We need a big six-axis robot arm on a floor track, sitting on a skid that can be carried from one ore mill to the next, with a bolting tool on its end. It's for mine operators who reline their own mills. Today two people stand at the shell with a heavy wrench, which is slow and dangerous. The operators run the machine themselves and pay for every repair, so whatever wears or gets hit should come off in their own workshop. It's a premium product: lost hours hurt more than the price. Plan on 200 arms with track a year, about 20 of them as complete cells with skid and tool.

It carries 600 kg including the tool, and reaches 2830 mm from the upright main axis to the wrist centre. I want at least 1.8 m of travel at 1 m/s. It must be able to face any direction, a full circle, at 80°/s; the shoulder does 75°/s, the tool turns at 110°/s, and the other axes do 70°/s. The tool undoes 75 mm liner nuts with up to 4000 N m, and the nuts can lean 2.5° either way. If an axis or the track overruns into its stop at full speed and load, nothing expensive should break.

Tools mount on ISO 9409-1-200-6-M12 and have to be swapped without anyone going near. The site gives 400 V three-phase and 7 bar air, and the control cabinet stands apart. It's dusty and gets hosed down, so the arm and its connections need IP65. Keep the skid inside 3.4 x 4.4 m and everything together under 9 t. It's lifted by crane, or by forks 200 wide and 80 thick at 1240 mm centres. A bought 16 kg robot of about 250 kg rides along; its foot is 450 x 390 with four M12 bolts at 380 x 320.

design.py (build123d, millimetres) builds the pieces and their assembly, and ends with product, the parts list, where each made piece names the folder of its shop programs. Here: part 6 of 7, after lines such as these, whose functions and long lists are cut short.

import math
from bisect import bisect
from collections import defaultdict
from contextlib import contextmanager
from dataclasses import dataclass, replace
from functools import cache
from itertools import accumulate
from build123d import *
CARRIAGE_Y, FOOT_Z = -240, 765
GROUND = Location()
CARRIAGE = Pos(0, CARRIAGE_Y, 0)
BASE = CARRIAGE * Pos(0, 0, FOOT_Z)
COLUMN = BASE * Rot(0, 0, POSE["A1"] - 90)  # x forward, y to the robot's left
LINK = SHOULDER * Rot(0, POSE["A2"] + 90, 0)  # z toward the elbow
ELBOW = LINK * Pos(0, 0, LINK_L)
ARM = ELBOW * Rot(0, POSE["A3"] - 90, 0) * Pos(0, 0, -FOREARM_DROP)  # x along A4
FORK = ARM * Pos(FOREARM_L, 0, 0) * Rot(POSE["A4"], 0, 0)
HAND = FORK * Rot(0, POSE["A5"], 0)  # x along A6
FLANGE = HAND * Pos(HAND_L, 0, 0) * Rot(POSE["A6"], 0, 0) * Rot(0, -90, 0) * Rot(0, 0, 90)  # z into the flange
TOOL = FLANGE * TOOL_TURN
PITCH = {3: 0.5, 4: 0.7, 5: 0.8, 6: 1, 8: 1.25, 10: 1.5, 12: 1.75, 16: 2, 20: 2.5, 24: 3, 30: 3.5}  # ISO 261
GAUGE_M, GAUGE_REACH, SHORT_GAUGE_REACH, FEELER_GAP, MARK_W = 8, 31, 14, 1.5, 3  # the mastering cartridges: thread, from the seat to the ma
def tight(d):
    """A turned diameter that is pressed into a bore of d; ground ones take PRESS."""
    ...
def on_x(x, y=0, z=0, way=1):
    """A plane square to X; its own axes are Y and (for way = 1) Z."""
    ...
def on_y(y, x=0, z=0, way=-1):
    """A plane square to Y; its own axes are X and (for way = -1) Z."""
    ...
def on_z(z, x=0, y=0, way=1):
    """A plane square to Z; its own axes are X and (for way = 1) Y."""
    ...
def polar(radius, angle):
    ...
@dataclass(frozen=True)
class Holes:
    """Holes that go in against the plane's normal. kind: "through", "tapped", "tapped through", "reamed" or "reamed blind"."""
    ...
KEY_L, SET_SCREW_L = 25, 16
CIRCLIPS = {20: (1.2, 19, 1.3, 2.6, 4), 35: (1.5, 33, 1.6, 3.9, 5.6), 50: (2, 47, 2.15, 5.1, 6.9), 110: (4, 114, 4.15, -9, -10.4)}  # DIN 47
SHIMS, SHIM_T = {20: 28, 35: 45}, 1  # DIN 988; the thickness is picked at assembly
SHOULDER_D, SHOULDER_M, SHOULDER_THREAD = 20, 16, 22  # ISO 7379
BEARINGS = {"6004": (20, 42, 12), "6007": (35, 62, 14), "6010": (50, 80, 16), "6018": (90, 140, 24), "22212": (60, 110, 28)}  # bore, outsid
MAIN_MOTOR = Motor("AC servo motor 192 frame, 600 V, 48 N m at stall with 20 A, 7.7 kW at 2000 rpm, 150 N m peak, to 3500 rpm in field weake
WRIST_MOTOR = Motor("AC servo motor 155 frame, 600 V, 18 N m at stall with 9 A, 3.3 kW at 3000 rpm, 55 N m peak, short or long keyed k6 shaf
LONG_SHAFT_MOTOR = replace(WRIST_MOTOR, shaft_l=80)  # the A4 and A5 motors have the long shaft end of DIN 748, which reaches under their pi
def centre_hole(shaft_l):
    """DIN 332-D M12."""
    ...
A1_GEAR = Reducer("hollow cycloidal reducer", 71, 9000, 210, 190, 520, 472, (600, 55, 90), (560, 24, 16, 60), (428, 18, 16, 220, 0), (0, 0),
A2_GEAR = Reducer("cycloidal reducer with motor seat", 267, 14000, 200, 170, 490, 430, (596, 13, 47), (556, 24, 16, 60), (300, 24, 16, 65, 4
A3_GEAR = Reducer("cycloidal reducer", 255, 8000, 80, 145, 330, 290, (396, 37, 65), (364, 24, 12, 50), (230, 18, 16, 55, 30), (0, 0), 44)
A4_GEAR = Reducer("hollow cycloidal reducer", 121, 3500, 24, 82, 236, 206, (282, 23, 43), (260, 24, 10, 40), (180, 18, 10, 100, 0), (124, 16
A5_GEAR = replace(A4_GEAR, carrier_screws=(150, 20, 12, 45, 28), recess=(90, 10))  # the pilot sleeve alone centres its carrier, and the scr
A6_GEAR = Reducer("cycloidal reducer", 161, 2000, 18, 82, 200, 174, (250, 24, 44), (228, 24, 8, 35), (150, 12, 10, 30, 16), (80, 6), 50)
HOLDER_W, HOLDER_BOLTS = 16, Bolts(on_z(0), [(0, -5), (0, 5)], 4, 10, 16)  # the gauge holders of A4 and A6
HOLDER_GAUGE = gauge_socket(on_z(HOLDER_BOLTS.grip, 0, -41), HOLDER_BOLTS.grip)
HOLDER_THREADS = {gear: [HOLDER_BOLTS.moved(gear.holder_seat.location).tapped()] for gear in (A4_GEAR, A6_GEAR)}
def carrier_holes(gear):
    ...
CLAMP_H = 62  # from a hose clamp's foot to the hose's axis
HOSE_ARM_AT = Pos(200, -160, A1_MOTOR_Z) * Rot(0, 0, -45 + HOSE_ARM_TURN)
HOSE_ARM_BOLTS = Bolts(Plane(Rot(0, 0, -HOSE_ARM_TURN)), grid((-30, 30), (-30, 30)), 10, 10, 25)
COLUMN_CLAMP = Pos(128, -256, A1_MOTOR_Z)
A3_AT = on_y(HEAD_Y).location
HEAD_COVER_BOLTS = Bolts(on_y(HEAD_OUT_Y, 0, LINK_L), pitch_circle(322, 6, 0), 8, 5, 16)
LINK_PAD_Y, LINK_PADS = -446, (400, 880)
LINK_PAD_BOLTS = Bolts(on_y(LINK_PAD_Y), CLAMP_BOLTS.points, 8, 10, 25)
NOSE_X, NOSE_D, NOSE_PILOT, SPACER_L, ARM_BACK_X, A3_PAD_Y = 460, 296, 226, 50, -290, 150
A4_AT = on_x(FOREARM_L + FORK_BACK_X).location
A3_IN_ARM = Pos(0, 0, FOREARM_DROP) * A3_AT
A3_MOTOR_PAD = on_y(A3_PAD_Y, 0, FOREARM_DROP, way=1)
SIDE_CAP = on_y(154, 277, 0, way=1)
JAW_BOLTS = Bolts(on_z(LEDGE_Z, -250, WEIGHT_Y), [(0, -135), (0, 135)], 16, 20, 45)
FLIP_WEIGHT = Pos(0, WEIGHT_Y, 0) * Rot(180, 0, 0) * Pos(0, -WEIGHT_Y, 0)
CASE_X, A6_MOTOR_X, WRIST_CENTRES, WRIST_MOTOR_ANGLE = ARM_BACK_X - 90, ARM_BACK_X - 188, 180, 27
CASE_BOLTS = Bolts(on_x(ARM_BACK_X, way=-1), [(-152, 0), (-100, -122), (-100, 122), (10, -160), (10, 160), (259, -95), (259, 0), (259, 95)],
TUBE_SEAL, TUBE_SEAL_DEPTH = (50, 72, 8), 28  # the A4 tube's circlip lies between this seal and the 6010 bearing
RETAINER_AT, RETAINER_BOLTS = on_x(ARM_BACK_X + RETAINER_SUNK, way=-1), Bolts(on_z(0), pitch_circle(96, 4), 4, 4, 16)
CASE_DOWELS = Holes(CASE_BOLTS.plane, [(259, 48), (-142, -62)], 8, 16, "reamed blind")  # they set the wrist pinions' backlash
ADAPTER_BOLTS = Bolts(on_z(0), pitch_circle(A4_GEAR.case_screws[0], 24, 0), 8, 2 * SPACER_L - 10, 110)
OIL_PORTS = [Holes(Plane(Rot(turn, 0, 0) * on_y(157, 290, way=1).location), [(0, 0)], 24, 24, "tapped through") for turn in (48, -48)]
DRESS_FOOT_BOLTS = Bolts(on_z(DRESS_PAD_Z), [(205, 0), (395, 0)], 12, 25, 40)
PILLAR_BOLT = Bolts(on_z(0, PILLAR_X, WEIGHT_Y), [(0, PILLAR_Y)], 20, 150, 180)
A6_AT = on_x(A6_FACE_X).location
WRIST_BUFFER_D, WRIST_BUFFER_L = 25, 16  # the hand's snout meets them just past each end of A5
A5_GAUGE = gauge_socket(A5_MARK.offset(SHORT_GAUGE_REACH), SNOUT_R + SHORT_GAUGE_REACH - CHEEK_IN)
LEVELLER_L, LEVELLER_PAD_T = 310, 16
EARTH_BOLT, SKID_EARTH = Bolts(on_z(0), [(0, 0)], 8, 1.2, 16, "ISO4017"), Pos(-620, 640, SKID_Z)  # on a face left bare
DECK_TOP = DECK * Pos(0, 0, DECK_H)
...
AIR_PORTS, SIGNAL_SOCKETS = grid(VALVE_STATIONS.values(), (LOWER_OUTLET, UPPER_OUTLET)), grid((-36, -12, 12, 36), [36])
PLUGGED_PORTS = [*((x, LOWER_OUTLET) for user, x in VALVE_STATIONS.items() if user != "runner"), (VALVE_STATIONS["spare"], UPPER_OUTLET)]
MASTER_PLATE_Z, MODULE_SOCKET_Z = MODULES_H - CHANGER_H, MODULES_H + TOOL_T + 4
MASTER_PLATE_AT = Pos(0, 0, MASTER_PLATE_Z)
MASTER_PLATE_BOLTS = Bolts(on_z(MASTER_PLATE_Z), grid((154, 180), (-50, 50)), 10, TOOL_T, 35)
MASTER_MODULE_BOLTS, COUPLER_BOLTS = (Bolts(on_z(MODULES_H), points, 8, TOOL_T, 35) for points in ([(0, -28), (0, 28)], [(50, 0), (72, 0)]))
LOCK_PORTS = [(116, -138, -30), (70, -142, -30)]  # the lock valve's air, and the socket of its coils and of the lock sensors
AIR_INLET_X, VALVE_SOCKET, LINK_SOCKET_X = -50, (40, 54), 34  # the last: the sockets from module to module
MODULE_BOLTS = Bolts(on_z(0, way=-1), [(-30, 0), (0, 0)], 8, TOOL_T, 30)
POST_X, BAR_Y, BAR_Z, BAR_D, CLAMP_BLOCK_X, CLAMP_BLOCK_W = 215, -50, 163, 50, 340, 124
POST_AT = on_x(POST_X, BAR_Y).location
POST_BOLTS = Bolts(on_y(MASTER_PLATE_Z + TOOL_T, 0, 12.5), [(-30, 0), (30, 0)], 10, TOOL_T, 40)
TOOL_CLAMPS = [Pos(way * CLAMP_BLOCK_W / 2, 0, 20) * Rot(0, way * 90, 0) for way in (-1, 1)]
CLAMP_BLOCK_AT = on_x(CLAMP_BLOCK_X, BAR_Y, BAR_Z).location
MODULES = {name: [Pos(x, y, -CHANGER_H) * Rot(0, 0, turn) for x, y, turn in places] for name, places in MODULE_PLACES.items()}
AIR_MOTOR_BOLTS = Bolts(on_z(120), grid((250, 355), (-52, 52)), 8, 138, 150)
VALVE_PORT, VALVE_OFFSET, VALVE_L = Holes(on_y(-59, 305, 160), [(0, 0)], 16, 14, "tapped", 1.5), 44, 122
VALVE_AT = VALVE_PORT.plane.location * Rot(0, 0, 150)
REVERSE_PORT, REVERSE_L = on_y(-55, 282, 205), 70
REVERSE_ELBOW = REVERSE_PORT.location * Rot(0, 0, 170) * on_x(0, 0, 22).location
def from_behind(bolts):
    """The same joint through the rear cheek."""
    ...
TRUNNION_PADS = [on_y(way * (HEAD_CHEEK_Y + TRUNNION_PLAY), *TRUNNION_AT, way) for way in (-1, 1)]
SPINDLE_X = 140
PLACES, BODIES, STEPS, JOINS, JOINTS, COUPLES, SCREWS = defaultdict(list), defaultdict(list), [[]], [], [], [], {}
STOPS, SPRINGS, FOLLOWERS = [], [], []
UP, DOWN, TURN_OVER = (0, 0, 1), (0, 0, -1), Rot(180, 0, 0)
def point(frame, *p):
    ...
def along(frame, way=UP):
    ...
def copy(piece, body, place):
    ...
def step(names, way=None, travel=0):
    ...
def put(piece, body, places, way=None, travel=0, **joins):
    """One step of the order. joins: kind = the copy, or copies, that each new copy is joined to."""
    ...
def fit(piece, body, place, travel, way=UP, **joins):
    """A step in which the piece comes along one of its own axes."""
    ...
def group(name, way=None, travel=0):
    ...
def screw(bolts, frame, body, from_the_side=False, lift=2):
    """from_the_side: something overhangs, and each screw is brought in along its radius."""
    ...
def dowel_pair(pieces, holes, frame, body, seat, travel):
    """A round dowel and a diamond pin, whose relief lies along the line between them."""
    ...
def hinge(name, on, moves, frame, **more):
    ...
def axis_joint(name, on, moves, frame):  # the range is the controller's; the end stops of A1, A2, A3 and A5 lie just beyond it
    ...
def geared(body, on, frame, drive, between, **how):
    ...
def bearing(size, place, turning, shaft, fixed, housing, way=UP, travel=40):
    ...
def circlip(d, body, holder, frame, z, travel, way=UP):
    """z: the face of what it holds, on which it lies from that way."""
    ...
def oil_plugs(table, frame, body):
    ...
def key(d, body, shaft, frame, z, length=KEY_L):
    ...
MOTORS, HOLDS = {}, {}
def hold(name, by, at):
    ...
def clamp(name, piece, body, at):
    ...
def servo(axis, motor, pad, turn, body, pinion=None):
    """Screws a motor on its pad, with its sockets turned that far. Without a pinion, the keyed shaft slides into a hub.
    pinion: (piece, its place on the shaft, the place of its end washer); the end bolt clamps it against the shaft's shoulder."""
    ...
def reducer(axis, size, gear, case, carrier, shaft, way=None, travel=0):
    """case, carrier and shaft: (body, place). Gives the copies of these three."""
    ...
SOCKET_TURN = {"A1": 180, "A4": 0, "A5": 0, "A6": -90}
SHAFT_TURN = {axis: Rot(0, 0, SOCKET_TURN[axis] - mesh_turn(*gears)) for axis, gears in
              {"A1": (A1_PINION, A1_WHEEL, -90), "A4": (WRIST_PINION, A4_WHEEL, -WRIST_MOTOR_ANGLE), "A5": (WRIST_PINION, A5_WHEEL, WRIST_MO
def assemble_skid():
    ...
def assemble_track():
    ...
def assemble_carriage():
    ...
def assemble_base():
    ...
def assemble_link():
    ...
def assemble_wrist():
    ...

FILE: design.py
def assemble_arm():
    gear_at, case = ARM * A3_IN_ARM, ARM * CASE_AT
    rear, forward = along(ARM, (-1, 0, 0)), along(ARM, (1, 0, 0))
    with group("arm", along(ARM, (0, 1, 0)), 100):
        arm = put("Arm", "arm", ARM)
        _, carrier, shaft = reducer("A3", "A3", A3_GEAR, ("arm", gear_at), ("link arm", ELBOW * A3_AT), ("A3 rotor", gear_at * Rot(0, 0, 180)), along(gear_at), 320)
        screw(A3_GEAR.case_bolts(), gear_at, "arm")
        fit("Elbow stop", "arm", gear_at * ELBOW_STOP_AT, 100)
        for bolts in ELBOW_STOP_BOLTS:
            screw(bolts, gear_at * ELBOW_STOP_AT, "arm")
        for socket in ELBOW_BUFFERS:
            fit("Shoulder buffer", "arm", gear_at * ELBOW_STOP_AT * socket.plane.location, 40)
        fit("Gauge cartridge", "arm", gear_at * ELBOW_STOP_AT * A3_GAUGE.plane.location, 40)
    screw(A3_GEAR.carrier_bolts(), ELBOW * A3_AT, "link arm")
    fit("Head cover", "link arm", LINK * HEAD_COVER_BOLTS.plane.location, 30)
    screw(HEAD_COVER_BOLTS, LINK, "link arm")
    servo("A3", MAIN_MOTOR, ARM * A3_MOTOR_PAD.location, 180, "arm")
    axis_joint("A3", "link arm", "arm", gear_at * TURN_OVER)
    geared("A3 rotor", "arm", gear_at, "A3", [shaft, carrier], ratio=A3_GEAR.ratio, unit=True)
    outer_at, nose = (ARM * on_x(x).location for x in (A4_WHEEL_X, NOSE_X))
    fit("Tube seal", "arm", ARM * on_x(ARM_BACK_X + TUBE_SEAL_DEPTH, way=-1).location, 40, press=arm)
    # The tube takes its bearing on the bench. It then passes the seal in a fitting sleeve, and is pressed home by the bearing's outer ring.
    with group("outer tube", rear, A4_TUBE_L):
        outer = put("A4 tube", "A4 tube", outer_at)
        circlip(A4_TUBE[0], "A4 tube", outer, outer_at, A4_BEARING_TO + CIRCLIPS[A4_TUBE[0]][0], 70, DOWN)
        bearing("6010", ARM * on_x(ARM_BACK_X).location, "A4 tube", outer, "arm", arm, DOWN, 70)
    fit("Bearing retainer", "arm", ARM * RETAINER_AT.location, 50)
    screw(RETAINER_BOLTS, ARM * RETAINER_AT.location, "arm")
    for z, length in A4_TUBE_KEYS:
        key(A4_TUBE[0], "A4 tube", outer, outer_at, z, length)
    wheels = {"A4": put("A4 wheel", "A4 tube", outer_at, rear, 50, press=outer)}
    fit("Spacer ring", "arm", nose, 30)
    fit("Wrist adapter", "arm", nose * Pos(0, 0, SPACER_L), 30)
    screw(ADAPTER_BOLTS, nose, "arm")
    with group("wrist", forward, 1100):  # its reducer's input slides on to the A4 tube's keyed end, with paste against fretting
        assemble_wrist()
    screw(A4_GEAR.case_bolts(), ARM * A4_AT, "arm", from_the_side=True)
    for piece, body, at in (("Gauge cartridge", "arm", ARM * A4_AT * A4_GEAR.holder_seat.location), ("Short gauge cartridge", "hand", HAND * A6_AT * A6_GEAR.holder_seat.location)):
        fit("Gauge holder", body, at, 20)
        screw(HOLDER_BOLTS, at, body)
        fit(piece, body, at * HOLDER_GAUGE.plane.location, 35)
    fit("Short gauge cartridge", "fork", FORK * A5_GAUGE.plane.location, 20)
    fit("Side cap", "arm", ARM * SIDE_CAP.location, 30, press=arm)
    for port in OIL_PORTS:
        fit("Oil plug", "arm", ARM * port.plane.location, 20)
    fit("V-ring 35", "A5 tube", ARM * on_x(A4_WHEEL_X, way=-1).location, 120, press="A5 tube-1")
    key(STUB_D, "A5 tube", "A5 tube-1", ARM * on_x(CASE_X + 1).location, A5_TUBE_KEYS[0])
    wheels["A5"] = put("A5 wheel", "A5 tube", ARM * on_x(A5_WHEEL_X, way=-1).location, rear, 120, press="A5 tube-1")
    bearing("6007", ARM * on_x(CASE_X + 1).location, "A5 tube", "A5 tube-1", "arm", "Gear case-1", DOWN, 80)
    key(A6_SHAFT_D, "A6 rotor", "A6 shaft-1", ARM * on_x(A6_SHAFT_X).location, A6_SHAFT_KEYS[0])
    dowel_pair(("Case dowel", "Case diamond pin"), CASE_DOWELS, ARM, "arm", arm, 40)
    fit("Gear case", "arm", case, 150)
    screw(CASE_BOLTS, ARM, "arm")
    oil_plugs([CASE_OIL_PORTS], case, "arm")
    pads = {axis: case * pad.location for axis, pad in WRIST_MOTOR_PADS.items()}
    put("Coupling", "A6 rotor", pads["A6"] * TURN_OVER, rear, 120, press="A6 shaft-1")
    SHAFT_TURN["A6"] = Rot(0, 0, SOCKET_TURN["A6"])
    servo("A6", WRIST_MOTOR, pads["A6"], SOCKET_TURN["A6"], "arm")
    pinion_end = PINION_SPACER_L + WRIST_PINION.hub[1]
    for axis, on_shaft, way in (("A4", Pos(0, 0, pinion_end) * TURN_OVER, 1), ("A5", Pos(0, 0, PINION_SPACER_L), -1)):
        servo(axis, WRIST_MOTOR, pads[axis], SOCKET_TURN[axis], "arm", ("Wrist pinion", on_shaft, pinion_end))
        geared(f"{axis} rotor", "arm", pads[axis], f"{axis} tube", [MOTORS[axis]["pinion"], wheels[axis]], ratio=way * A4_WHEEL.teeth / WRIST_PINION.teeth)


RELIEFS = {"tray": ("frame", Pos(CHAIN_X, CHAIN_FIXED_Y + RELIEF_GAP, CHAIN_Z - CHAIN_H / 2)), "tow arm": ("carriage", CARRIAGE * Pos(CHAIN_X, TOW_Y + RELIEF_GAP, TABLE_Z)),
           **{name: ("carriage", BACK_AT * at) for name, at in BACK_RELIEFS.items()}}


def assemble_hose_fittings():
    clamp("column", "Conduit clamp", "column", COLUMN * COLUMN_CLAMP)
    with group("hose arm", UP, 20):
        put("Hose arm", "column", COLUMN * HOSE_ARM_AT)
        clamp("column hose", "Hose clamp", "column", COLUMN * HOSE_ARM_AT * HOSE_ARM_CLAMP)
    screw(HOSE_ARM_BOLTS, COLUMN * HOSE_ARM_AT, "column")
    clamp("carriage hose", "Hose clamp", "carriage", HOSE_STAND_AT * HOSE_STAND_CLAMP)
    for name, (body, at) in RELIEFS.items():
        relief = fit("Strain relief", body, at, 30)
        screw(RELIEF_BOLTS, at, body)
        for lane, (x, _) in LANES.items():
            hold(f"{lane} {name}", relief, at * on_y(0, x, CHAIN_H / 2).location)
    for name, z in zip(("lower link", "upper link"), LINK_PADS):
        at = LINK * on_y(LINK_PAD_Y, 0, z).location
        fit("Link bracket", "link arm", at, 100)
        screw(LINK_PAD_BOLTS, LINK * Pos(0, 0, z), "link arm")
        clamp(name, "Conduit clamp", "link arm", at * LINK_BRACKET_CLAMPS[0])
        clamp(f"{name} hose", "Hose clamp", "link arm", at * LINK_BRACKET_CLAMPS[1])
    put("Dress foot", "arm", ARM * DRESS_FOOT_AT, along(ARM), 100)
    screw(DRESS_FOOT_BOLTS, ARM, "arm")
    with group("dress plate", along(DRESS), 200):
        put("Dress plate", "arm", DRESS * DRESS_TOP.inverse())
        for name, at in DRESS_CLAMPS.items():
            clamp(name, "Hose clamp" if "hose" in name else "Conduit clamp", "arm", DRESS * at)
        hold("split", fit("Cable clip", "arm", DRESS * FEED_CLIP, 30), DRESS * FEED_CLIP * on_x(0, 0, FEED_D / 2 + 3).location)
        screw(FEED_CLIP_BOLT, DRESS * FEED_CLIP, "arm")
    screw(DRESS_BOLTS, DRESS, "arm")
    for name, at, (down, right) in zip(RETRACTOR_NAMES, (DRESS * at for at in RETRACTORS), OUTLET_TILTS):
        bore = at * on_x(0, 0, RETRACTOR_Z).location
        parts = step([*(copy(f"Retractor {part}", "arm", at) for part in ("rail", "cover", "saddle")), *(copy("Retractor holder", "arm", at * Pos(x, 0, 0)) for x in (RETRACTOR_MIDDLE, RETRACTOR_REAR)),
                      copy("Retractor ball", "arm", bore * Pos(0, 0, RETRACTOR_FRONT) * Rot(down, -right, 0)), *(copy(f"Retractor {part}", "arm", bore) for part in ("outlet", "cap", "sleeve", "spring")), copy("Retractor collar", name, bore)], along(at), 260)
        screw(RETRACTOR_BOLTS, at, "arm")
        cap, sleeve, spring, collar = parts[-4:]
        JOINTS.append({"name": name, "type": "slide", "on": "arm", "moves": name, "at": point(bore, 0, 0, SPRING_ENDS[0]), "axis": along(bore), "range": [0, PAY_OUT], "holds_by": "load"})
        STOPS.extend({"joint": name, "at": limit, "between": [collar, other]} for limit, other in ((0, cap), (PAY_OUT, sleeve)))
        SPRINGS.append({"copy": spring, "from": [name, point(bore, 0, 0, SPRING_ENDS[0])], "to": ["arm", point(bore, 0, 0, SPRING_ENDS[1])]})
        hold(name, collar, bore * Pos(0, 0, SPRING_ENDS[0] - COLLAR_L / 2))


def assemble_tool():
    below = along(TOOL, DOWN)
    step([copy("Changer master", "tool", TOOL), copy("Changer tool side", "tool", TOOL)], below, 40)
    screw(CHANGER_BOLTS, FLANGE, "tool")
    with group("master side", along(TOOL, (1, 0, 0)), 250):
        put("Master plate", "tool", TOOL * MASTER_PLATE_AT)
        for piece, mate, bolts in (("Master module", "Signal module", MASTER_MODULE_BOLTS), ("Air coupler", "Air module", COUPLER_BOLTS)):
            for at in (TOOL * at for at in MODULES[mate]):
                fit(piece, "tool", at, 100, DOWN)
                screw(bolts, at, "tool")
        post = put("Hose post", "tool", TOOL * POST_AT, along(TOOL), 150)
        screw(POST_BOLTS, TOOL * POST_AT, "tool")
        bar = fit("Clamp bar", "tool", TOOL * POST_AT * Pos(0, BAR_Z, 0), 40, press=post)
        fit("Clamp block", "tool", TOOL * CLAMP_BLOCK_AT, 100, press=bar)
        put("Set screw", "tool", [TOOL * Pos(x, BAR_Y, BAR_Z + tight(BAR_D) / 2 + SET_SCREW_L) for x in (POST_X + 12.5, CLAMP_BLOCK_X + 20)], along(TOOL), 25)
        for name, at in zip(("front tool hose", "rear tool hose"), TOOL_CLAMPS):
            clamp(name, "Hose clamp", "tool", TOOL * CLAMP_BLOCK_AT * at)
            for piece, side in (("Hose trumpet", 1), ("Hose end sleeve", -1)):
                fit(piece, "tool", TOOL * CLAMP_BLOCK_AT * at * on_y(0, 0, CLAMP_H, side).location, 50, press=HOLDS[name]["by"])
    for x, y in MASTER_PLATE_BOLTS.points:
        screw(replace(MASTER_PLATE_BOLTS, points=[(x, y)]), TOOL, "tool")
        STEPS[-1][-1] = {"put": STEPS[-1][-1]["put"], "path": [along(TOOL, (0, 0, MASTER_PLATE_BOLTS.length + 12)), along(TOOL, (0, math.copysign(350, y), 0))]}
    with group("tool frame", below, 450):
        put("Tool plate", "tool", TOOL * TOOL_PLATE_AT)
        for at in (TOOL * at for at in FRAME_SIDES):
            put("Frame side", "tool", at, below, 30)
            screw(SIDE_TOP_BOLTS, at, "tool")
        for turn in (0, 180):
            at = TOOL * Pos(sum(FRAME_X) / 2, sum(FRAME_Y) / 2, FRAME_TOP) * Rot(0, 0, turn) * on_y(-FRAME_DEEP).location
            fit("Frame face", "tool", at, 30)
            screw(FRAME_FACE_BOLTS, at, "tool")
        for piece, places in MODULES.items():
            for at in (TOOL * at for at in places):
                fit(piece, "tool", at, 150)
                screw(MODULE_BOLTS, at, "tool")
        air = TOOL * MODULES["Air module"][0]
        put("Port plug", "tool", [air * on_y(-45, *p).location for p in PLUGGED_PORTS], along(air, (0, -1, 0)), 20, press="Air module-1")
        with group("camera mast", along(TOOL * MAST_AT), 40):
            put("Camera mast", "tool", TOOL * MAST_AT)
            for piece, places in SENSOR_PLACES.items():
                for at in (TOOL * MAST_AT * Pos(*p, MAST_BOLTS.grip) for p in places):
                    glass = {"Range sensor": [("Sensor window", 76)], "Floodlight": [("Floodlight lens", 75)]}.get(piece, [])
                    step([copy(piece, "tool", at), *(copy(name, "tool", at * Pos(0, 0, z)) for name, z in glass)], along(at), 130)
                    screw(SENSOR_BOLTS, at, "tool")
        screw(MAST_BOLTS, TOOL * MAST_AT, "tool")
    screw(TOOL_PLATE_BOLTS, TOOL, "tool")


def assemble_head():
    side, back = TOOL * FRAME_SIDES[1], HEAD * on_x(0).location
    with group("tool bracket", along(side), 200):
        hanger = put("Hanger", "tool", side * Pos(0, 0, FRAME_T))
        beam = fit("Tool beam", "tool", TOOL * on_x(FRAME_X[1] + HANGER_T, SWIVEL_Y, SWIVEL_Z).location, 30, weld=hanger)
        fit("Swivel flange", "tool", back * Pos(0, 0, -SWIVEL_H - SWIVEL_FLANGE_T), 30, weld=beam)
    screw(HANGER_BOLTS, side, "tool")
    step([copy("Swivel outer ring", "tool", back), copy("Swivel inner ring", "head", back)], along(back), 60)
    screw(SWIVEL_BOLTS, back, "tool")
    fit("Head plate", "head", back, 60)
    screw(HEAD_BOLTS, back, "head")
    hinge("swivel", "tool", "head", back * Pos(0, 0, -SWIVEL_H / 2), range=[-SWIVEL_FLOAT, SWIVEL_FLOAT], holds_by="load")
    front, rear = (HEAD * at for at in HEAD_CHEEKS)
    with group("cylinders", along(front), 30):
        put("Head cheek", "head", front)
        for name, at in zip(("upper rod", "lower rod"), (HEAD * at for at in CYLINDER_PLACES)):
            pair = step([copy("Air cylinder", "head", at), copy("Cylinder rod", name, at)], along(front), 30)
            screw(CYLINDER_BOLTS, at, "head")
            JOINTS.append({"name": name, "type": "slide", "on": "head", "moves": name, "at": point(at, 0, 0, 0), "axis": along(at), "range": [0, CYLINDER_STROKE]})
            STOPS.extend({"joint": name, "at": limit, "between": pair} for limit in (0, CYLINDER_STROKE))
            FOLLOWERS.append({"joint": name, "between": [pair[1], "Slider-1"], "toward": -1})
    screw(HEAD_CHEEK_BOLTS, front, "head")
    fit("Slider", "tool", HEAD * Pos(0, 0, SLIDER_Z), 100, (0, -1, 0))
    screw(SLIDER_BOLTS, HEAD, "tool")
    spindle = HEAD * Pos(SPINDLE_X, 0, 0)
    step([copy("Runner gearhead", "runner", HEAD), copy("Runner motor", "runner", HEAD), copy("Runner spindle", "spindle", spindle)], along(back), 250)
    screw(RUNNER_BOLTS, front, "runner")
    lock = BODIES["runner"][-1]
    screw(AIR_MOTOR_BOLTS, HEAD, "runner")
    fit("Head cheek", "head", rear, 60, DOWN)
    screw(from_behind(HEAD_CHEEK_BOLTS), rear, "head")
    screw(from_behind(RUNNER_BOLTS), rear, "runner")
    for at, pad in zip((front * Pos(0, 0, 20) * TRUNNION_PLACE, rear * TRUNNION_PLACE * TURN_OVER), TRUNNION_PADS):
        with group(f"trunnion {len(PLACES['Trunnion block']) + 1}", along(at), 100):
            trunnion = put("Trunnion block", "head", at)
            fit("Trunnion bush", "head", at * TRUNNION_BUSH.location, 30, press=trunnion)
        screw(TRUNNION_BOLTS, at, "head")
        fit("Trunnion pin", "runner", HEAD * pad.offset(TRUNNION_PIN_L).location, 80)
    hinge("tilt", "head", "runner", HEAD * TRUNNION_PADS[0].offset(35).location, range=[-RUNNER_TILT, RUNNER_TILT], holds_by=[lock, "Head cheek-1"])
    step([copy(piece, "runner", HEAD * VALVE_AT) for piece in ("Ball valve", "Valve handle")], along(front), 60)
    dowel_pair(("Reaction dowel", "Reaction diamond pin"), REACTION_DOWELS, HEAD, "runner", "Runner gearhead-1", 60)
    fit("Reaction arm", "runner", HEAD * on_x(REACTION_X).location, 60)
    screw(REACTION_BOLTS, HEAD * on_x(REACTION_X).location, "runner")
    fit("Latch plate", "runner", front, 100)
    for bolts in (LATCH_BOLTS, KEEPER_BOLT):
        screw(bolts, front, "runner")
    fit("Socket", "spindle", spindle, 60, DOWN, clamp="Runner spindle-1")
    hinge("spindle", "runner", "spindle", spindle * Pos(0, 0, -50))


def close_covers():
    for half in (ARM, ARM * FLIP_WEIGHT):
        fit("Counterweight", "arm", half, 650, (-1, 0, 0))
        screw(JAW_BOLTS, half, "arm")
    for half in (ARM, ARM * FLIP_WEIGHT):
        screw(PILLAR_BOLT, half, "arm", from_the_side=True)
    fit("Hatch gasket", "carriage", BACK_AT * HATCH_AT, 20)
    fit("Housing hatch", "carriage", BACK_AT * HATCH_AT * Pos(0, 0, HATCH_GASKET_T), 20)
    screw(HATCH_BOLTS, BACK_AT * HATCH_AT, "carriage")
    put("Resolver box lid", "carriage", HOUSING_AT * BOX_AT * Pos(0, 0, BOX_H), UP, 40)
    screw(BOX_LID_BOLTS, HOUSING_AT * BOX_AT, "carriage")


def fit_wear_rings():
    for body, rings in WEAR_RINGS.items():
        put("Wear ring", body, [Plane(at, z_dir=axis).location for at, axis in rings], along(GROUND, (0, -1, 0)), 20)


assemble_skid()
assemble_track()
assemble_carriage()
assemble_base()
BALANCER_LOOP = assemble_link()
assemble_arm()
assemble_hose_fittings()
assemble_tool()
assemble_head()
close_covers()
fit_wear_rings()


# ---------------------------------------------------------------- wiring
# The controller stands in a cabinet of its own; its cables come in at the fixed end of the energy chain.
#   Motors: 3 x 400 V from one inverter an axis. A1 to A3 20 A by the three cables of "Main power" and socket 1; A4 to A6 and the track 9 A by "Wrist power" and socket 2; on by "Arm".
#     Each inverter guards its winding by a thermal model.
#   Brakes: 24 V, 1 A each, from the inverters' brake outputs, by a pair in each motor cable. The cabinet's stop circuit cuts inverters and brake outputs.
#   Resolver board: 24 V, 0.4 A, and RS-485 by "Data" and socket 3. It makes 12 V and 3.3 V, and excites and reads the seven resolvers (J2 to J8) by "Arm".
#   Tool: 24 V, 4 A, field bus and 7 bar air by "Tool supply" to the changer's master side, and on from module to module and to the lock's valve and sensors.
#     Across the changer's contacts, the first signal module feeds camera, floodlights and range sensor, the third the valve manifold, and that the cylinders and the nut runner.
#   Earth: a 16 mm2 wire each to the skid and to the carriage; the links by their motors' earth cores, the tool by its supply. The fuses of all lines are in the cabinet.
AXES = ("A1", "A2", "A3", "A4", "A5", "A6", "track")
POWER_CORES = (("U", "black"), ("V", "brown"), ("W", "grey"), ("PE", "green-yellow"), ("BR+", "red 0.75 mm2"), ("BR-", "blue 0.75 mm2"))
RESOLVER_CORES = (("EXC_P", "red"), ("EXC_N", "blue"), ("{}_SIN", "green"), ("VMID", "yellow"), ("{}_COS", "white"), ("VMID", "brown"))
DATA_CORES = (("+24V", "red", 0.4), ("GND", "blue", 0.4), ("RS485_A", "green", 0.05), ("RS485_B", "yellow", 0.05))
TOOL_CORES = (("+24V", "brown", 4), ("0V", "blue", 4), ("VALVES_24V", "black", 2), ("PE", "green-yellow", 0))

SENSOR_CORES = (("+24V", "brown", 0.5), ("DATA+", "white", 0.05), ("0V", "blue", 0.5), ("DATA-", "black", 0.05))
LINK_CORES = (("+24V", "white", 1), ("0V", "brown", 1), ("VALVES_24V", "green", 1), ("VALVES_0V", "yellow", 1), ("TX+", "grey", 0.05), ("TX-", "pink", 0.05), ("RX+", "blue", 0.05), ("RX-", "red", 0.05))
EARTH_WIRE = "16 mm2 green-yellow flex"
HOSE_COVER, CONDUIT_COVER = "blue conduit 58", "conduit 36"
# The hose round the base lies in the cage and doubles back above itself: its length, and its way by angle, radius and height
BASE_HOSE_L, BASE_HOSE = 3620, [(-185, 630, 150), (-160, 630, 150), (-135, 630, 150), (-105, 630, 150), (-76, 640, 170), (-55, 640, 220), (-38, 630, 300), (-30, 630, 390), (-38, 630, 470), (-56, 630, 480),
                                (-78, 630, 470), (-105, 630, 490), (-130, 630, 550)]
# The wrist hoses, drawn pulled in: the clamp on the tool, the length from the retractor's collar, and where the fitter leads each
WRIST_HOSES = [("rear tool hose", 2175, [(-260, -2350, 2380), (-380, -2360, 2140), (-440, -2420, 2000), (-370, -2540, 1940), (-170, -2610, 1970), (-10, -2610, 2040), (110, -2560, 2070), (150, -2510, 2010)]),
               ("front tool hose", 2220, [(-380, -2480, 2500), (-380, -2690, 2350), (-280, -2840, 2290), (-40, -2890, 2250), (150, -2850, 2190), (250, -2760, 2100), (240, -2700, 2010)])]


def end(on, by, frame, at, out, **more):
    return {"on": on, "by": by, "at": point(frame, *at), "out": along(frame, out), **more}


def way(frame, *points):
    return [point(frame, *p) for p in points]


def holds(*names):
    return {name: HOLDS[name] for name in names}


def breakout(frame, at, direction):
    return {"at": point(frame, *at), "along": along(frame, Vector(direction).normalized())}


def straight(cores):
    return [[net, str(pin), str(pin), colour, amps] for pin, (net, colour, amps) in enumerate(cores, 1)]


def motor_cores(axis):
    amps = 20 if MOTORS[axis]["motor"] is MAIN_MOTOR else 9
    return [("PE" if net == "PE" else f"{axis}_{net}", colour, 0 if net == "PE" else 1 if "BR" in net else amps) for net, colour in POWER_CORES]


def cabinet_end(lane):
    return {"by": "open", "at": point(RELIEFS["tray"][1], LANES[lane][0], 90, CHAIN_H / 2), "out": [0, -1, 0]}


def covered(cover, *via):
    return {"via": list(via), "cover": cover}


def chain_runs(lane, source="cabinet"):
    length = CHAIN_FIXED_Y + CARRIAGE_Y + TOW_Y + 2 * (RELIEF_GAP - CHAIN_BEND_Y) + math.pi * CHAIN_R
    return [[source, 90, f"{lane} tray"], {"via": [f"{lane} tray", round(length), f"{lane} tow arm"], "chain": True, "in": "Energy chain-1"}]


def supply_runs(lane, lengths, loop, source="cabinet", user="robot"):
    """From the cabinet through the chain and round the back of the carriage."""
    x = LANES[lane][0]
    tail = [f"{lane} tow arm", lengths[0], *way(CARRIAGE, (CHAIN_X + x + 100, 680, 770)), f"{lane} corner", 2 * BACK_RELIEF_X + 1, f"{lane} back", lengths[1], *way(HOUSING_AT, *loop), user]
    return [*chain_runs(lane, source), tail]


def supply_harness(lane, last, lengths, loop, **lines):
    return {"name": lane, "ends": {"cabinet": cabinet_end(lane), "robot": last}, "holds": holds(*(f"{lane} {name}" for name in RELIEFS)), "runs": supply_runs(lane, lengths, loop), **lines}


def hood_end(k, hood, gland=(0, 0)):
    return end(f"Bulkhead socket-{k}", "heavy-duty 24", HOUSING_AT * SOCKET_PLACES[k - 1].location, (*gland, PLUG_H + GLAND_L), UP, drawn=hood, keyed=f"coding pin {k}", amps=35, mm2=6)


def main_power():
    """Three cables side by side, each with three phases, earth and a brake pair, and one plug."""
    tails = (((960, 1060), [(620, 150, 60), (830, 50, 220), (680, -50, 380)]),
             ((940, 980), [(610, 150, 80), (795, 50, 215), (665, -50, 345)]),
             ((920, 900), [(600, 150, 100), (760, 50, 210), (650, -50, 310)]))
    ends, held, runs, cables = {}, {}, [], []
    for k, (axis, colour, gland, (lengths, loop)) in enumerate(zip(AXES, ("black", "orange", "black"), MAIN_GLANDS, tails)):
        lane, source, user = f"{axis} power", f"{axis} cabinet", f"{axis} gland"
        ends.update({source: cabinet_end(lane), user: hood_end(1, "Main hood plug-1", gland)})
        held.update(holds(*(f"{lane} {name}" for name in RELIEFS)))
        runs += supply_runs(lane, lengths, loop, source, user)
        cables.append({"kind": f"4x6 + 2x0.75 screened chain cable, {colour}", "d": MAIN_CABLE_D, "from": source, "to": user,
                       "cores": [[net, a, str(len(POWER_CORES) * k + int(b)), *rest] for net, a, b, *rest in straight(motor_cores(axis))]})
    return {"name": "Main power", "ends": ends, "holds": held, "runs": runs, "cables": cables}


def supply_harnesses():
    yield main_power()
    kinds = {"Wrist power": ("24x2.5 screened chain cable, black", [core for axis in AXES[3:] for core in motor_cores(axis)], (905, 900), [(520, 190, 125), (700, 160, 220), (630, 70, 340)]),
             "Data": ("4x0.5 screened twisted-pair chain cable, blue", DATA_CORES, (895, 700), [(540, 140, 145), (660, 70, 150), (590, 5, 165)])}
    for k, (lane, (kind, cores, lengths, loop)) in enumerate(kinds.items(), 1):
        yield supply_harness(lane, hood_end(k + 1, f"Hood plug-{k}"), lengths, loop, cables=[{"kind": kind, "d": LANES[lane][1], "from": "cabinet", "to": "robot", "cores": straight(cores)}])
    stud_end = end("Bolt M8x16-2", "ring M8", HOUSING_AT * HOUSING_EARTH, (0, 0, 0), (1, 0, 0), row=[1, 0, 0], after="@connector housing")
    yield supply_harness("Earth", stud_end, (890, 215), [(375, 135, 85)], wires=[["PE", "cabinet.1", "robot.1", EARTH_WIRE]])
    ends = {"cabinet": {"by": "open", "at": point(SKID_EARTH, 0, 220, 5), "out": [0, -1, 0]}, "skid": end("Bolt M8x16-1", "ring M8", SKID_EARTH, (0, 0, 0), (0, 1, 0), row=list(UP))}
    yield {"name": "Skid earth", "ends": ends, "runs": [["cabinet", 210, "skid"]], "wires": [["PE", "cabinet.1", "skid.1", EARTH_WIRE]]}


def arm_harness():
    ends, cables = {}, []
    for k, at in enumerate(HOUSING_AT * plane.location for plane in SOCKET_PLACES):
        ends[f"X{k + 1}"] = end(f"Bulkhead socket-{k + 1}", "screw", at, (0, 0, -16), DOWN, pins={str(n + 1): point(at, 10 * (n % 3 - 1), 10 * (n // 3) - 35, -16) for n in range(24)})
    ends["bus board"] = {"board": "Resolver board-1", "ref": "J1"}
    cables.append({"kind": "4x0.5 screened twisted-pair cable", "d": SIGNAL_CABLE_D, "from": "X3", "to": "bus board", "cores": straight(DATA_CORES)})
    for k, axis in enumerate(AXES):
        unit, main = MOTORS[axis], k < 3
        for name, plug, mouth in zip(("power", "resolver"), ("M23 6", "M17 7"), unit["motor"].sockets()):
            ends[f"{axis} {name}"] = end(unit["housing"], plug, unit["place"], mouth, UP, keyed=f"label {axis}", **({"mm2": 6} if main and name == "power" else {}))
        ends[f"{axis} board"] = {"board": "Resolver board-1", "ref": f"J{k + 2}", "keyed": f"label {axis}"}
        first = 6 * (k if main else k - 3)
        cables.append({"kind": f"6x{6 if main else 2.5} screened robot cable", "d": 14 if main else 10.5, "from": "X1" if main else "X2", "to": f"{axis} power",
                       "cores": [[net, str(first + int(a)), *rest] for net, a, *rest in straight(motor_cores(axis))]})
        cables.append({"kind": "6x0.25 screened twisted-pair robot cable", "d": SIGNAL_CABLE_D, "from": f"{axis} board", "to": f"{axis} resolver", "cores": straight((net.format(axis.upper()), colour, 0.05) for net, colour in RESOLVER_CORES)})
    box = HOUSING_AT * BOX_AT
    forks = {"box": breakout(box * ENTRY_AT, (0, 0, -80), DOWN), "sockets": breakout(HOUSING_AT, (130, 50, 290), (-1, 0, 0)), "track": breakout(CARRIAGE, (GROMMET_X, -555, GROMMET_Z), (0, -1, 0)),
             "turret": breakout(COLUMN, (0, 0, 680), UP), "A3": breakout(ARM, (70, 125, 215), (-1, 0.4, 0)), "wrist": breakout(ARM, (-330, 318, 110), (-1, 0, 0))}
    entries = [f"entry {k + 1}" for k in range(len(ENTRY_WAYS))]
    runs = [*([f"{name} board", 205, *way(box, (1.15 * x, -5, 84)), entry, tail, "box"] for name, entry, (x, _), tail in zip(("bus", *AXES), entries, ENTRY_WAYS, (115, 105, 100, 95, 95, 100, 105, 115))),
            covered("ties", "box", 175, "sockets"), ["X1", 245, "sockets"], covered("ties", "X2", 215, "sockets"), ["X3", 315, *way(HOUSING_AT, (225, -50, 240)), "box"], ["sockets", 110, "housing"],
            ["sockets", 395, *way(HOUSING_AT, (10, -10, 200)), "table grommet", 280, "rear grommet", 950, "front grommet", 25, "track"], ["track", 142, "track power"], ["track", 178, "track resolver"],
            covered("ties", "housing", 240, "housing grommet"),
            # A1's twist spreads over a loop that hangs through the table, and the 650 that rise along the axis from it.
            ["housing grommet", 1780, *way(BASE, (-40, 380, 200), (-10, 260, 110), (0, 245, -40), (0, 125, -150), (0, 0, -30), (0, 0, 340)), "A1 grommet", 59, "turret"],
            *(["turret", length, *way(COLUMN, (0, 90, 830), (-30, 185, 785), (-60, 100, 712), (x + 15, -40, 705), (-118, y, 780)), f"A1 {name}"] for name, length, x, y in (("power", 745, -116, -170), ("resolver", 780, -108, -122))),
            *(["turret", length, *way(COLUMN, (80, 70, 800), (330, 100, 800), (x, 100, 870)), f"A2 {name}"] for name, length, x in (("power", 710, 470), ("resolver", 755, 510))),
            covered("spiral", "turret", 460, *way(COLUMN, (40, -5, 790), (110, -60, 800), (128, -160, 730)), "column"),
            covered(CONDUIT_COVER, "column", 1155, *way(COLUMN, (170, -470, 720), (400, -560, 900), (620, -530, 1130)), "lower link", 482, "upper link", 1130,
                    *way(LINK, (70, -540, 1200)), *way(ARM, (200, -530, 230), (430, -370, 210)), "elbow", 500, *way(ARM, (460, 30, 200), (330, 105, 195)), "forearm", 118, "A3"),
            *(["A3", length, *way(ARM, (-70, 230, 185), (-118, 270, 110)), f"A3 {name}"] for name, length in (("power", 370), ("resolver", 410))),
            covered("ties", "A3", 490, *way(ARM, (-90, 230, 185), (-210, 305, 130)), "wrist"),
            *(["wrist", length, name] for name, length in (("A4 power", 185), ("A4 resolver", 190), ("A5 power", 300), ("A5 resolver", 265))),
            *(["wrist", length, *way(ARM, (-420, 230, 168), (-430, 90, 180), (-500, y, 115)), f"A6 {name}"] for name, length, y in (("power", 555, -20), ("resolver", 535, 25)))]
    return {"name": "Arm", "after": "Retractor rail-2", "ends": ends, "cables": cables, "runs": runs,
            "holds": {**holds(*entries, "housing", "housing grommet", "table grommet", "rear grommet", "front grommet", "A1 grommet", "column", "lower link", "upper link", "elbow", "forearm"), **forks}}


def tool_supply():
    air, bus, power = TOOL * MODULES["Air module"][0], TOOL * MODULES["Signal module"][1], TOOL * MODULES["Signal module"][2]
    ends = {"cabinet": cabinet_end("Tool supply"), "air": end("Air coupler-1", "fitting", air, (AIR_INLET_X, 0, 120), UP), "lock air": end("Changer master-1", "fitting", TOOL, LOCK_PORTS[0], UP),
            "bus": end("Master module-2", "M12 8", bus, (0, 0, MODULE_SOCKET_Z), UP), "power": end("Master module-3", "M12 power 4", power, (0, 0, MODULE_SOCKET_Z), UP)}
    near, far = (DRESS * at * Pos(0, 0, RETRACTOR_Z) for at in RETRACTORS)
    inlet = (SLEEVE_ENDS[0] - 40, 0, 0)
    cage = [(*polar(r, angle), z) for angle, r, z in BASE_HOSE]
    runs = [*chain_runs("Tool supply"), covered("ties", "Tool supply tow arm", 935, *way(CARRIAGE, (-650, 480, 750), (-570, 640, 830), (-450, 520, 915)), "carriage hose"),
            covered(HOSE_COVER, "carriage hose", BASE_HOSE_L, *way(BASE, *cage), "column hose", 1500, *way(COLUMN, (160, -660, 640), (220, -780, 780), (450, -720, 880), (700, -520, 930)), "lower link hose", 482, "upper link hose"),
            covered("conduit 58", "upper link hose", 1370, *way(LINK, (260, -500, 1120)), *way(ARM, (250, -560, 60), (330, -380, 180)), "elbow hose"),
            covered("ties", "elbow hose", 300, *way(DRESS, (90, -55, -65)), "split"),
            ["split", 2100, *way(DRESS, (-300, -260, -60), (-520, -420, -20), (-900, -420, 60), (-1000, -230, 160)), *way(far, inlet), "far retractor"],
            ["split", 2150, *way(DRESS, (-300, -190, -30), (-440, -160, 40), (-720, -130, 80), (-1060, -140, 140), (-1080, 50, 180)), *way(near, inlet), "near retractor"],
            *(covered(HOSE_COVER, name, length, *way(bore, (0, 0, 0), (RETRACTOR_FRONT, 0, 0)), *way(GROUND, *points), clamp) for name, bore, (clamp, length, points) in zip(RETRACTOR_NAMES, (near, far), WRIST_HOSES)),
            ["front tool hose", 430, "air"], ["front tool hose", 350, "lock air"], ["rear tool hose", 310, "bus"], ["rear tool hose", 160, "power"]]
    names = ("Tool supply tray", "Tool supply tow arm", "carriage hose", "column hose", "lower link hose", "upper link hose", "elbow hose", "split", "near retractor", "far retractor", "front tool hose", "rear tool hose")
    return {"name": "Tool supply", "ends": ends, "runs": runs, "holds": holds(*names),
            "cables": [{"kind": "blue PU hose", "d": 16, "from": "cabinet", "to": "air"}, {"kind": "blue PU hose", "d": 12, "from": "cabinet", "to": "lock air"},
                       {"kind": "Cat6 robot cable", "d": 7, "from": "cabinet", "to": "bus"}, {"kind": "4x2.5 robot cable", "d": 8.5, "from": "cabinet", "to": "power", "cores": straight(TOOL_CORES)}]}


def lead(name, source, user, length, points, **cable):
    return {"name": name, "ends": {"source": source, "user": user}, "runs": [["source", length, *points, "user"]], "cables": [{"from": "source", "to": "user", **cable}]}


def tool_leads():
    air, signals = TOOL * MODULES["Air module"][0], [TOOL * at for at in MODULES["Signal module"]]
    cylinder = lambda k: end(f"Air cylinder-{k}", "fitting", HEAD * CYLINDER_PLACES[k - 1], (0, -38, 65), (0, -1, 0))
    lines = {"runner, forward": ("runner", UPPER_OUTLET, end("Ball valve-1", "fitting", HEAD * VALVE_AT, (VALVE_L, 0, VALVE_OFFSET + 20), UP), "blue", 12, 640, [(380, -380, -135), (540, -450, -200)]),
             "runner, reverse": ("runner", LOWER_OUTLET, end("Runner motor-1", "fitting", HEAD * REVERSE_ELBOW, (0, 0, REVERSE_L), UP), "red", 12, 550, [(280, -330, -180), (480, -312, -220)]),
             "air cylinder-1": ("upper cylinder", UPPER_OUTLET, cylinder(1), "blue", 8, 570, [(300, -395, -165), (470, -465, -250)]),
             "air cylinder-2": ("lower cylinder", UPPER_OUTLET, cylinder(2), "blue", 8, 820, [(270, -400, -210), (440, -420, -380), (480, -410, -540)])}
    for name, (station, outlet, user, colour, d, length, points) in lines.items():
        yield lead(f"Air to {name}", end("Air module-1", "fitting", air, (VALVE_STATIONS[station], -45, outlet), (0, -1, 0)), user, length, way(TOOL, *points), kind=f"{colour} PU hose", d=d)
    socket = lambda k, x: end(f"Master module-{k}", "M12 8", signals[k - 1], (x, 0, MODULE_SOCKET_Z), UP, keyed="label")
    tool_socket = lambda k, plug, p: end(f"Signal module-{k}", plug, signals[k - 1], (p[0], -48, p[1]), (0, -1, 0), keyed="label")
    links = {"master module-2": (socket(3, LINK_SOCKET_X), socket(2, LINK_SOCKET_X), 205), "master module-1": (socket(2, -LINK_SOCKET_X), socket(1, 0), 165),
             "changer master-1": (socket(1, -LINK_SOCKET_X), end("Changer master-1", "M12 8", TOOL, LOCK_PORTS[1], UP, keyed="label"), 200),
             "air module-1": (tool_socket(3, "M12 8", SIGNAL_SOCKETS[-1]), end("Air module-1", "M12 8", air, (VALVE_SOCKET[0], 46, VALVE_SOCKET[1]), (0, 1, 0), keyed="label"), 205)}
    for user, link in links.items():
        harness = lead(f"Lead to {user}", *link, [], kind="8x0.25 screened twisted-pair robot cable", d=5.5, cores=straight(LINK_CORES))
        yield {**harness, "after": "Signal module-3"} if user == "air module-1" else harness
    sensors = [(f"{piece}-{k}", p) for piece, places in SENSOR_PLACES.items() for k, p in enumerate(places, 1)]
    for k, (p, (user, (v, w)), length) in enumerate(zip(SIGNAL_SOCKETS[::-1], sensors, (290, 365, 495, 415))):
        yield lead(f"Lead to {user.lower()}", tool_socket(1, "M8 4", p), end(user, "lead", TOOL * MAST_AT, (v, w, MAST_BOLTS.grip), DOWN), length,
                   way(TOOL, (310 - 12 * k, -305, -125), (380 - 6 * k, -275, -50), (400, v - 20, w - 10 * bool(k))), kind="4x0.25 screened robot cable", d=4.5, cores=straight(SENSOR_CORES))


def beacon_lead():
    supply = {"by": "open", "at": point(DECK_TOP, -300, -960, 8), "out": [0, -1, 0]}  # it goes on to the cell's cabinet
    return lead("Beacon lead", supply, end("Beacon box-1", "lead", DECK_TOP * BEACON_AT, (-85, 0, 24), (-1, 0, 0)), 810, way(DECK_TOP, (-370, -1080, 12), (-490, -1085, 12), (-590, -1150, 10), (-490, -1225, 10)), kind="4x1.5 black cable", d=12, cores=straight(SENSOR_CORES))


HARNESSES = [*supply_harnesses(), arm_harness(), tool_supply(), *tool_leads(), beacon_lead()]


# ---------------------------------------------------------------- materials, finishes and bought units
ORANGE, LIGHT_ORANGE, CHARCOAL, BLACK, BLUE = "#f0661c paint", "#e8802c paint", "#30343a paint", "#17181a paint", "#2b3272 plastic"
S355, S235, IRON, CAST_AL, ALUMINIUM, ALLOY = "structural steel S355", "mild steel S235", "ductile iron", "aluminium A356", "aluminium 6061-T6", "alloy steel 42CrMo4"
MADE = [
    (S355, ORANGE, ["Skid plate", "Skid side", "Pocket doubler", "Skid beam", "Fork tube", "Skid foot", "Lifting lug", "Deck lug", "Track pad", "Carriage table", "Carriage side", "Carriage end", "Carriage rib", "Carriage apron", "Left carriage apron", "Drive shelf", "Fender", "Tow arm", "Stop segment"]),
    (S235, ORANGE, ["Deck top", "Deck wall", "Deck outer wall", "Cable hood", "Stand leg", "Stand top", "Chain tray", "Connector housing", "Housing back"]),
    (S355, BLACK, ["Track beam", "Rail seat", "Beam cap", "Bulkhead", "Track cover", "Track foot", "Foot gusset", "End stop", "Foot ring", "Hanger", "Tool beam", "Swivel flange", "Dress foot"]),
    (S235, BLACK, ["Outer cage ring", "Inner cage ring", "Floor cage ring", "Cage rib", "Cage post", "Cage foot", "Drum", "Hose arm", "Hose stand", "Link bracket"]),
    (S235, CHARCOAL, ["Head cover"]),
    (S355, CHARCOAL, ["Reaction arm"]),
    (S355, "zinc steel", ["Frame face", "Pin washer"]),
    ("steel C45", "steel", ["Rail", "Rack", "A4 tube", "A5 tube", "A6 shaft", "Stub shaft", "A5 input shaft", "Bearing sleeve", "Neck sleeve", "Cable tube"]),
    (ALLOY, "steel", ["Track pinion", "A1 pinion", "A1 wheel", "Wrist pinion", "A4 wheel", "A5 wheel", "Mitre gear", "Left mitre gear", "A6 mitre gear", "Balancer pin"]),
    (ALLOY, "blackened steel", ["Tool flange"]),
    (IRON, ORANGE, ["Base"]),
    (IRON, CHARCOAL, ["Column", "Link arm", "Fork", "Swing frame"]),
    ("cast iron", "#3e444c paint", ["Counterweight"]),
    (CAST_AL, CHARCOAL, ["Arm", "Gear case", "Belt cover"]),
    (ALUMINIUM, CHARCOAL, ["Spacer ring", "Wrist adapter", "Dress plate", "Side cap"]),
    (ALUMINIUM, ORANGE, ["Seal cap"]),
    (ALUMINIUM, BLACK, ["Camera mast", "Hose post"]),
    (ALUMINIUM, "aluminium", ["Tool plate", "Frame side", "Head plate", "Head cheek", "Trunnion block", "Latch plate", "Slider", "Clamp bar", "Clamp block"]),
    ("phosphor bronze", "bronze", ["Trunnion bush"]),
    ("FR4", "green plastic", ["Resolver board"]),
    (S235, ORANGE, ["Housing front", "Housing hatch", "Pinion guard", "Rack guard", "Guard floor", "Pedestal pad"]),
    (S355, ORANGE, ["Buffer plate"]),
    (S355, BLACK, ["Bed lip"]),
    (S355, CHARCOAL, ["Elbow stop", "Stop track", "Stop abutment"]),
    (S355, "zinc steel", ["Trailing stop", "Stop keeper", "Gauge bracket", "Gauge holder"]),
    ("steel C45", "steel", ["Pilot sleeve", "Bearing cover", "Pinion spacer", "Bearing retainer"]),
    ("rubber EPDM", "black rubber", ["Hatch gasket"]),
    (ALUMINIUM, BLACK, ["Master plate"]),
]


def threads(table):
    return [{"male": False, "d": holes.d, "pitch": holes.pitch, "from": point(holes.plane.location, *p, 0), "to": point(holes.plane.location, *p, -holes.depth)} for holes in table if "tapped" in holes.kind for p in holes.points]


def stud(m, z0, z1, fine=0):
    return [{"male": True, "d": m, "pitch": fine or PITCH[m], "from": [0, 0, z0], "to": [0, 0, z1]}]


def bought(name, finish="steel", kg=None, material="steel", **more):
    return {"bought": name, "finish": finish, "material": material, **({"grams": round(1000 * kg)} if kg else {}), **more}


def motor_pieces(size, motor):
    shares = {"housing": (0.24, "#24272c paint"), "stator": (0.4, "copper"), "rotor": (0.22, "steel"), "bearing": (0.015, "steel"), "brake": (0.1, "blackened steel"), "resolver": (0.01, "brass")}
    return {f"{size} motor {part}": bought(motor.name, finish, share * motor.kg, **({"threads": threads([centre_hole(motor.shaft_l)])} if part == "rotor" else {})) for part, (share, finish) in shares.items()}


def reducer_pieces(axis, size, gear, finish, case_holes=()):
    return {f"{axis} reducer case": bought(gear.name, finish, 0.3 * gear.kg, threads=threads(case_holes)), f"{axis} reducer carrier": bought(gear.name, "blackened steel", 0.36 * gear.kg, threads=threads(carrier_holes(gear))),
            f"{axis} reducer input": bought(gear.name, kg=0.03 * gear.kg), f"{size} main bearing": bought(gear.name, "chrome", 0.03 * gear.kg),
            f"{axis} cycloid disc": bought(gear.name, kg=0.095 * gear.kg), f"{size} reducer crank": bought(gear.name, "chrome")}


def screw_piece(standard, m, length):
    if standard == "DIN6921":
        return bought(f"flange bolt DIN6921 M{m} x {length}, 10.9", "zinc steel", threads=stud(m, 0, -length))
    return {"bought": f"{standard} M{m}x{length}"}


GEARBOX, BALANCER = f"right-angle servo gearbox {TRACK_RATIO}:1, 700 N m", "hydropneumatic counterbalance cylinder, 80 bore, 340 stroke, with two 2 l nitrogen accumulators, 190 to 290 bar"
RETRACTOR, CHANGER, RUNNER = f"spring hose retractor for size 70 conduit, {PAY_OUT} pay-out, with rail, cover and holders", "pneumatic tool changer, 600 kg, ISO 9409-1-200, with lock valve and lock sensors 24 V", "nut runner: reversible air motor 6 bar with a port for each way and a silenced exhaust, with gearhead, 4000 N m, 1 1/2 inch drive"
PEDESTAL, BEACON, SENSOR, FLOODLIGHT = "six-axis robot, 16 kg payload, 1610 reach, with hose box and plug", "control box with dome sensor", "three-lens range sensor 24 V 8 W", "LED floodlight 24 V 10 W"
CHAIN, CONNECTOR = "energy chain 182 x 54 inside, R190, 100 pitch, with end brackets", "heavy-duty connector, size 24B, modular insert with 40 A contacts and leading earth contacts: bulkhead housing with locking lever, and hood with a gland for each cable"
CYLINDER, SWIVEL, VALVE = f"compact air cylinder 63 bore, {CYLINDER_STROKE} stroke, with end plate and breather", f"crossed roller bearing 80 x {SWIVEL_D} x {SWIVEL_H} with mounting holes", "air ball valve DN10 with elbows"
DAMPER = f"single-use crush-tube crash damper {DAMPER_D} x {DAMPER_L}, 125 kN over {DAMPER_STROKE}, 10 kJ, with bonded polyurethane pad and M10 stud"
BOUGHT = {
    **{name: screw_piece(*size) for name, size in SCREWS.items()},
    **motor_pieces("Main", MAIN_MOTOR), **motor_pieces("Wrist", WRIST_MOTOR), "Wrist motor long rotor": motor_pieces("Wrist", LONG_SHAFT_MOTOR)["Wrist motor rotor"],
    **reducer_pieces("A1", "A1", A1_GEAR, CHARCOAL), **reducer_pieces("A2", "A2", A2_GEAR, ORANGE, segment_threads()), **reducer_pieces("A3", "A3", A3_GEAR, CHARCOAL, ELBOW_STOP_THREADS),
    **reducer_pieces("A4", "A4", A4_GEAR, ORANGE, HOLDER_THREADS[A4_GEAR]), **reducer_pieces("A5", "A4", A5_GEAR, ORANGE), **reducer_pieces("A6", "A6", A6_GEAR, ORANGE, HOLDER_THREADS[A6_GEAR]),
    **{f"Bearing {size} {race}": bought(f"{'spherical roller' if size == '22212' else 'sealed ball'} bearing {size}, {bore} x {d} x {width}") for size, (bore, d, width) in BEARINGS.items() for race in ("inner", "outer")},
    "Key 6x6x25": bought("parallel key DIN 6885-1 6 x 6 x 25"), "Key 10x6x25": bought("parallel key DIN 6885-3 10 x 6 x 25"), "Key 14x6x25": bought("parallel key DIN 6885-3 14 x 6 x 25"),
    "Key 14x6x45": bought(f"parallel key DIN 6885-3 14 x 6 x {A4_END_KEY_L}"),
    **{f"Circlip {d}": bought(f"{'shaft circlip DIN 471' if width > 0 else 'bore circlip DIN 472'} {d} x {thick}, groove {groove} x {slot}", "blackened spring steel", material="spring steel")
       for d, (thick, groove, slot, width, _) in CIRCLIPS.items()},
    **{f"Shim {d}": bought(f"shim ring {d} x {outside} x {SHIM_T}, steel, DIN 988") for d, outside in SHIMS.items()},
    "Trunnion pin": bought(f"shoulder screw {SHOULDER_D} x {TRUNNION_PIN_L}, M{SHOULDER_M}, 12.9", threads=stud(SHOULDER_M, -TRUNNION_PIN_L, -TRUNNION_PIN_L - SHOULDER_THREAD)),
    "Crash damper": bought(DAMPER, "zinc steel", threads=stud(10, 0, -16)), "Damper pad": bought(DAMPER, "black plastic", 0.01, "polyurethane"),
    "Levelling screw": bought("levelling screw M24 x 300 with 14 square drive", "zinc steel", threads=stud(24, 26, LEVELLER_L - 22)), "Levelling pad": bought("thrust pad 90 for a levelling screw M24", "zinc steel"),
    "Nut M30": bought("hexagon nut M30, ISO 4032, class 10", "zinc steel", threads=threads([Holes(on_z(25.6), [(0, 0)], 30, 25.6, "tapped through")])),
    "Rack dowel": {"bought": "ISO2338 10x60"}, "Base dowel": {"bought": "ISO2338 20x50"}, "Pinion washer": bought("shaft end washer 13.5 x 48 x 4"),
    "Nut M24": {"bought": "ISO4032 M24"}, "Nut M8": {"bought": "ISO4032 M8"}, "Set screw": {"bought": f"ISO4026 M8x{SET_SCREW_L}"},
    **{piece: bought(f"hardened diamond locating pin {size}, with a round m6 shank, steel")
       for piece, size in (("Case diamond pin", "8 x 30"), ("Diamond pin", "12 x 30"), ("Reaction diamond pin", "16 x 50"), ("Base diamond pin", "20 x 50"))},
    "Dowel": {"bought": "ISO2338 12x30"}, "Case dowel": {"bought": "ISO2338 8x30"}, "Reaction dowel": bought("hardened dowel pin 16 m6 x 50, steel, ISO 8734"),
    **{name: bought(f"track roller {d} x {width} on a long eccentric stud {eccentric}, M{m}, {rating} kN static", kg=kg, threads=stud(m, SIDE_T - 2, SIDE_T + m))
       for name, (d, width, eccentric, m), rating, kg in (("Load roller", LOAD_ROLLER, 100, 2.1), ("Cam roller", GUIDE_ROLLER, 60, 1.1))},
    "Track buffer": bought("polyurethane buffer 38 x 30, M10 stud, black", "black plastic", 0.06, "polyurethane", threads=stud(10, 0, -16)),
    "Shoulder buffer": bought("polyurethane buffer 38 x 30, M10 stud, natural", "white plastic", 0.06, "polyurethane", threads=stud(10, 0, -16)),
    "Wrist buffer": bought(f"plug buffer {WRIST_BUFFER_D} x {WRIST_BUFFER_L}, nitrile rubber 90 Shore A", "black rubber", 0.01, "rubber"),
    **{name: bought(f"mastering gauge cartridge M{GAUGE_M}, reach {reach}, with sprung 90 degree feeler and cap", "zinc steel", threads=stud(GAUGE_M, 0, -9))
       for name, reach in (("Gauge cartridge", GAUGE_REACH), ("Short gauge cartridge", SHORT_GAUGE_REACH))},
    "Crash buffer": bought(f"cellular polyurethane buffer {CRASH_D} x {CRASH_L}, 860 J, M10 stud and M10 insert", "black plastic", 0.6, "polyurethane", threads=[*stud(10, 0, -9), *threads([CRASH_THREAD])]),
    "Angle gearbox": bought(GEARBOX, "#24272c paint", 34, threads=threads([WRIST_MOTOR.bolts(TRACK_MOTOR_PAD).tapped()])), "Gearbox output": bought(GEARBOX, kg=10, threads=threads([PINION_BOLT.tapped()])), "Gearbox input": bought(GEARBOX, kg=1.6),
    "Energy chain": bought(CHAIN, "black plastic", 11, "PA6-GF30"), "Energy chain end": bought(CHAIN, "black plastic", 3, "PA6-GF30"),
    "Pedestal": bought(PEDESTAL, BLACK, 60, prop=True), "Pedestal plug": bought(PEDESTAL, "aluminium", 0.6, "aluminium", prop=True),
    **{f"Small robot {part}": bought(PEDESTAL, finish, kg, "aluminium", prop=True) for part, finish, kg in
       (("column", LIGHT_ORANGE, 62), ("link arm", LIGHT_ORANGE, 42), ("arm", LIGHT_ORANGE, 38), ("wrist", LIGHT_ORANGE, 10), ("main motor", BLACK, 13), ("wrist motor", BLACK, 4), ("hose box", BLACK, 5))},
    "Small robot hose": bought(PEDESTAL, "#3a3b3f plastic", 0.5, "PA6", prop=True),
    "Valve stack": bought("air service unit with shut-off and soft-start valves", "aluminium", 6, "aluminium"),
    "Beacon box": bought(BEACON, "#8d9aa3 paint", 0.8, "aluminium"), "Beacon dome": bought(BEACON, "black plastic", 0.1, "PC"),
    "Bulkhead socket": bought(CONNECTOR, "aluminium", 0.35, "aluminium"), "Hood plug": bought(CONNECTOR, "aluminium", 0.45, "aluminium"),
    "Main hood plug": bought(CONNECTOR, "aluminium", 0.55, "aluminium"),

    "Resolver box": bought("die-cast enclosure 250 x 220 x 125, IP65", BLACK, 2.2, "aluminium", threads=threads([BOX_LID_BOLTS.tapped(), BOARD_BOLTS.moved(BOARD_AT).tapped()])),
    "Resolver box lid": bought("gasketed lid for a die-cast enclosure 250 x 220", BLACK, 0.8, "aluminium"),
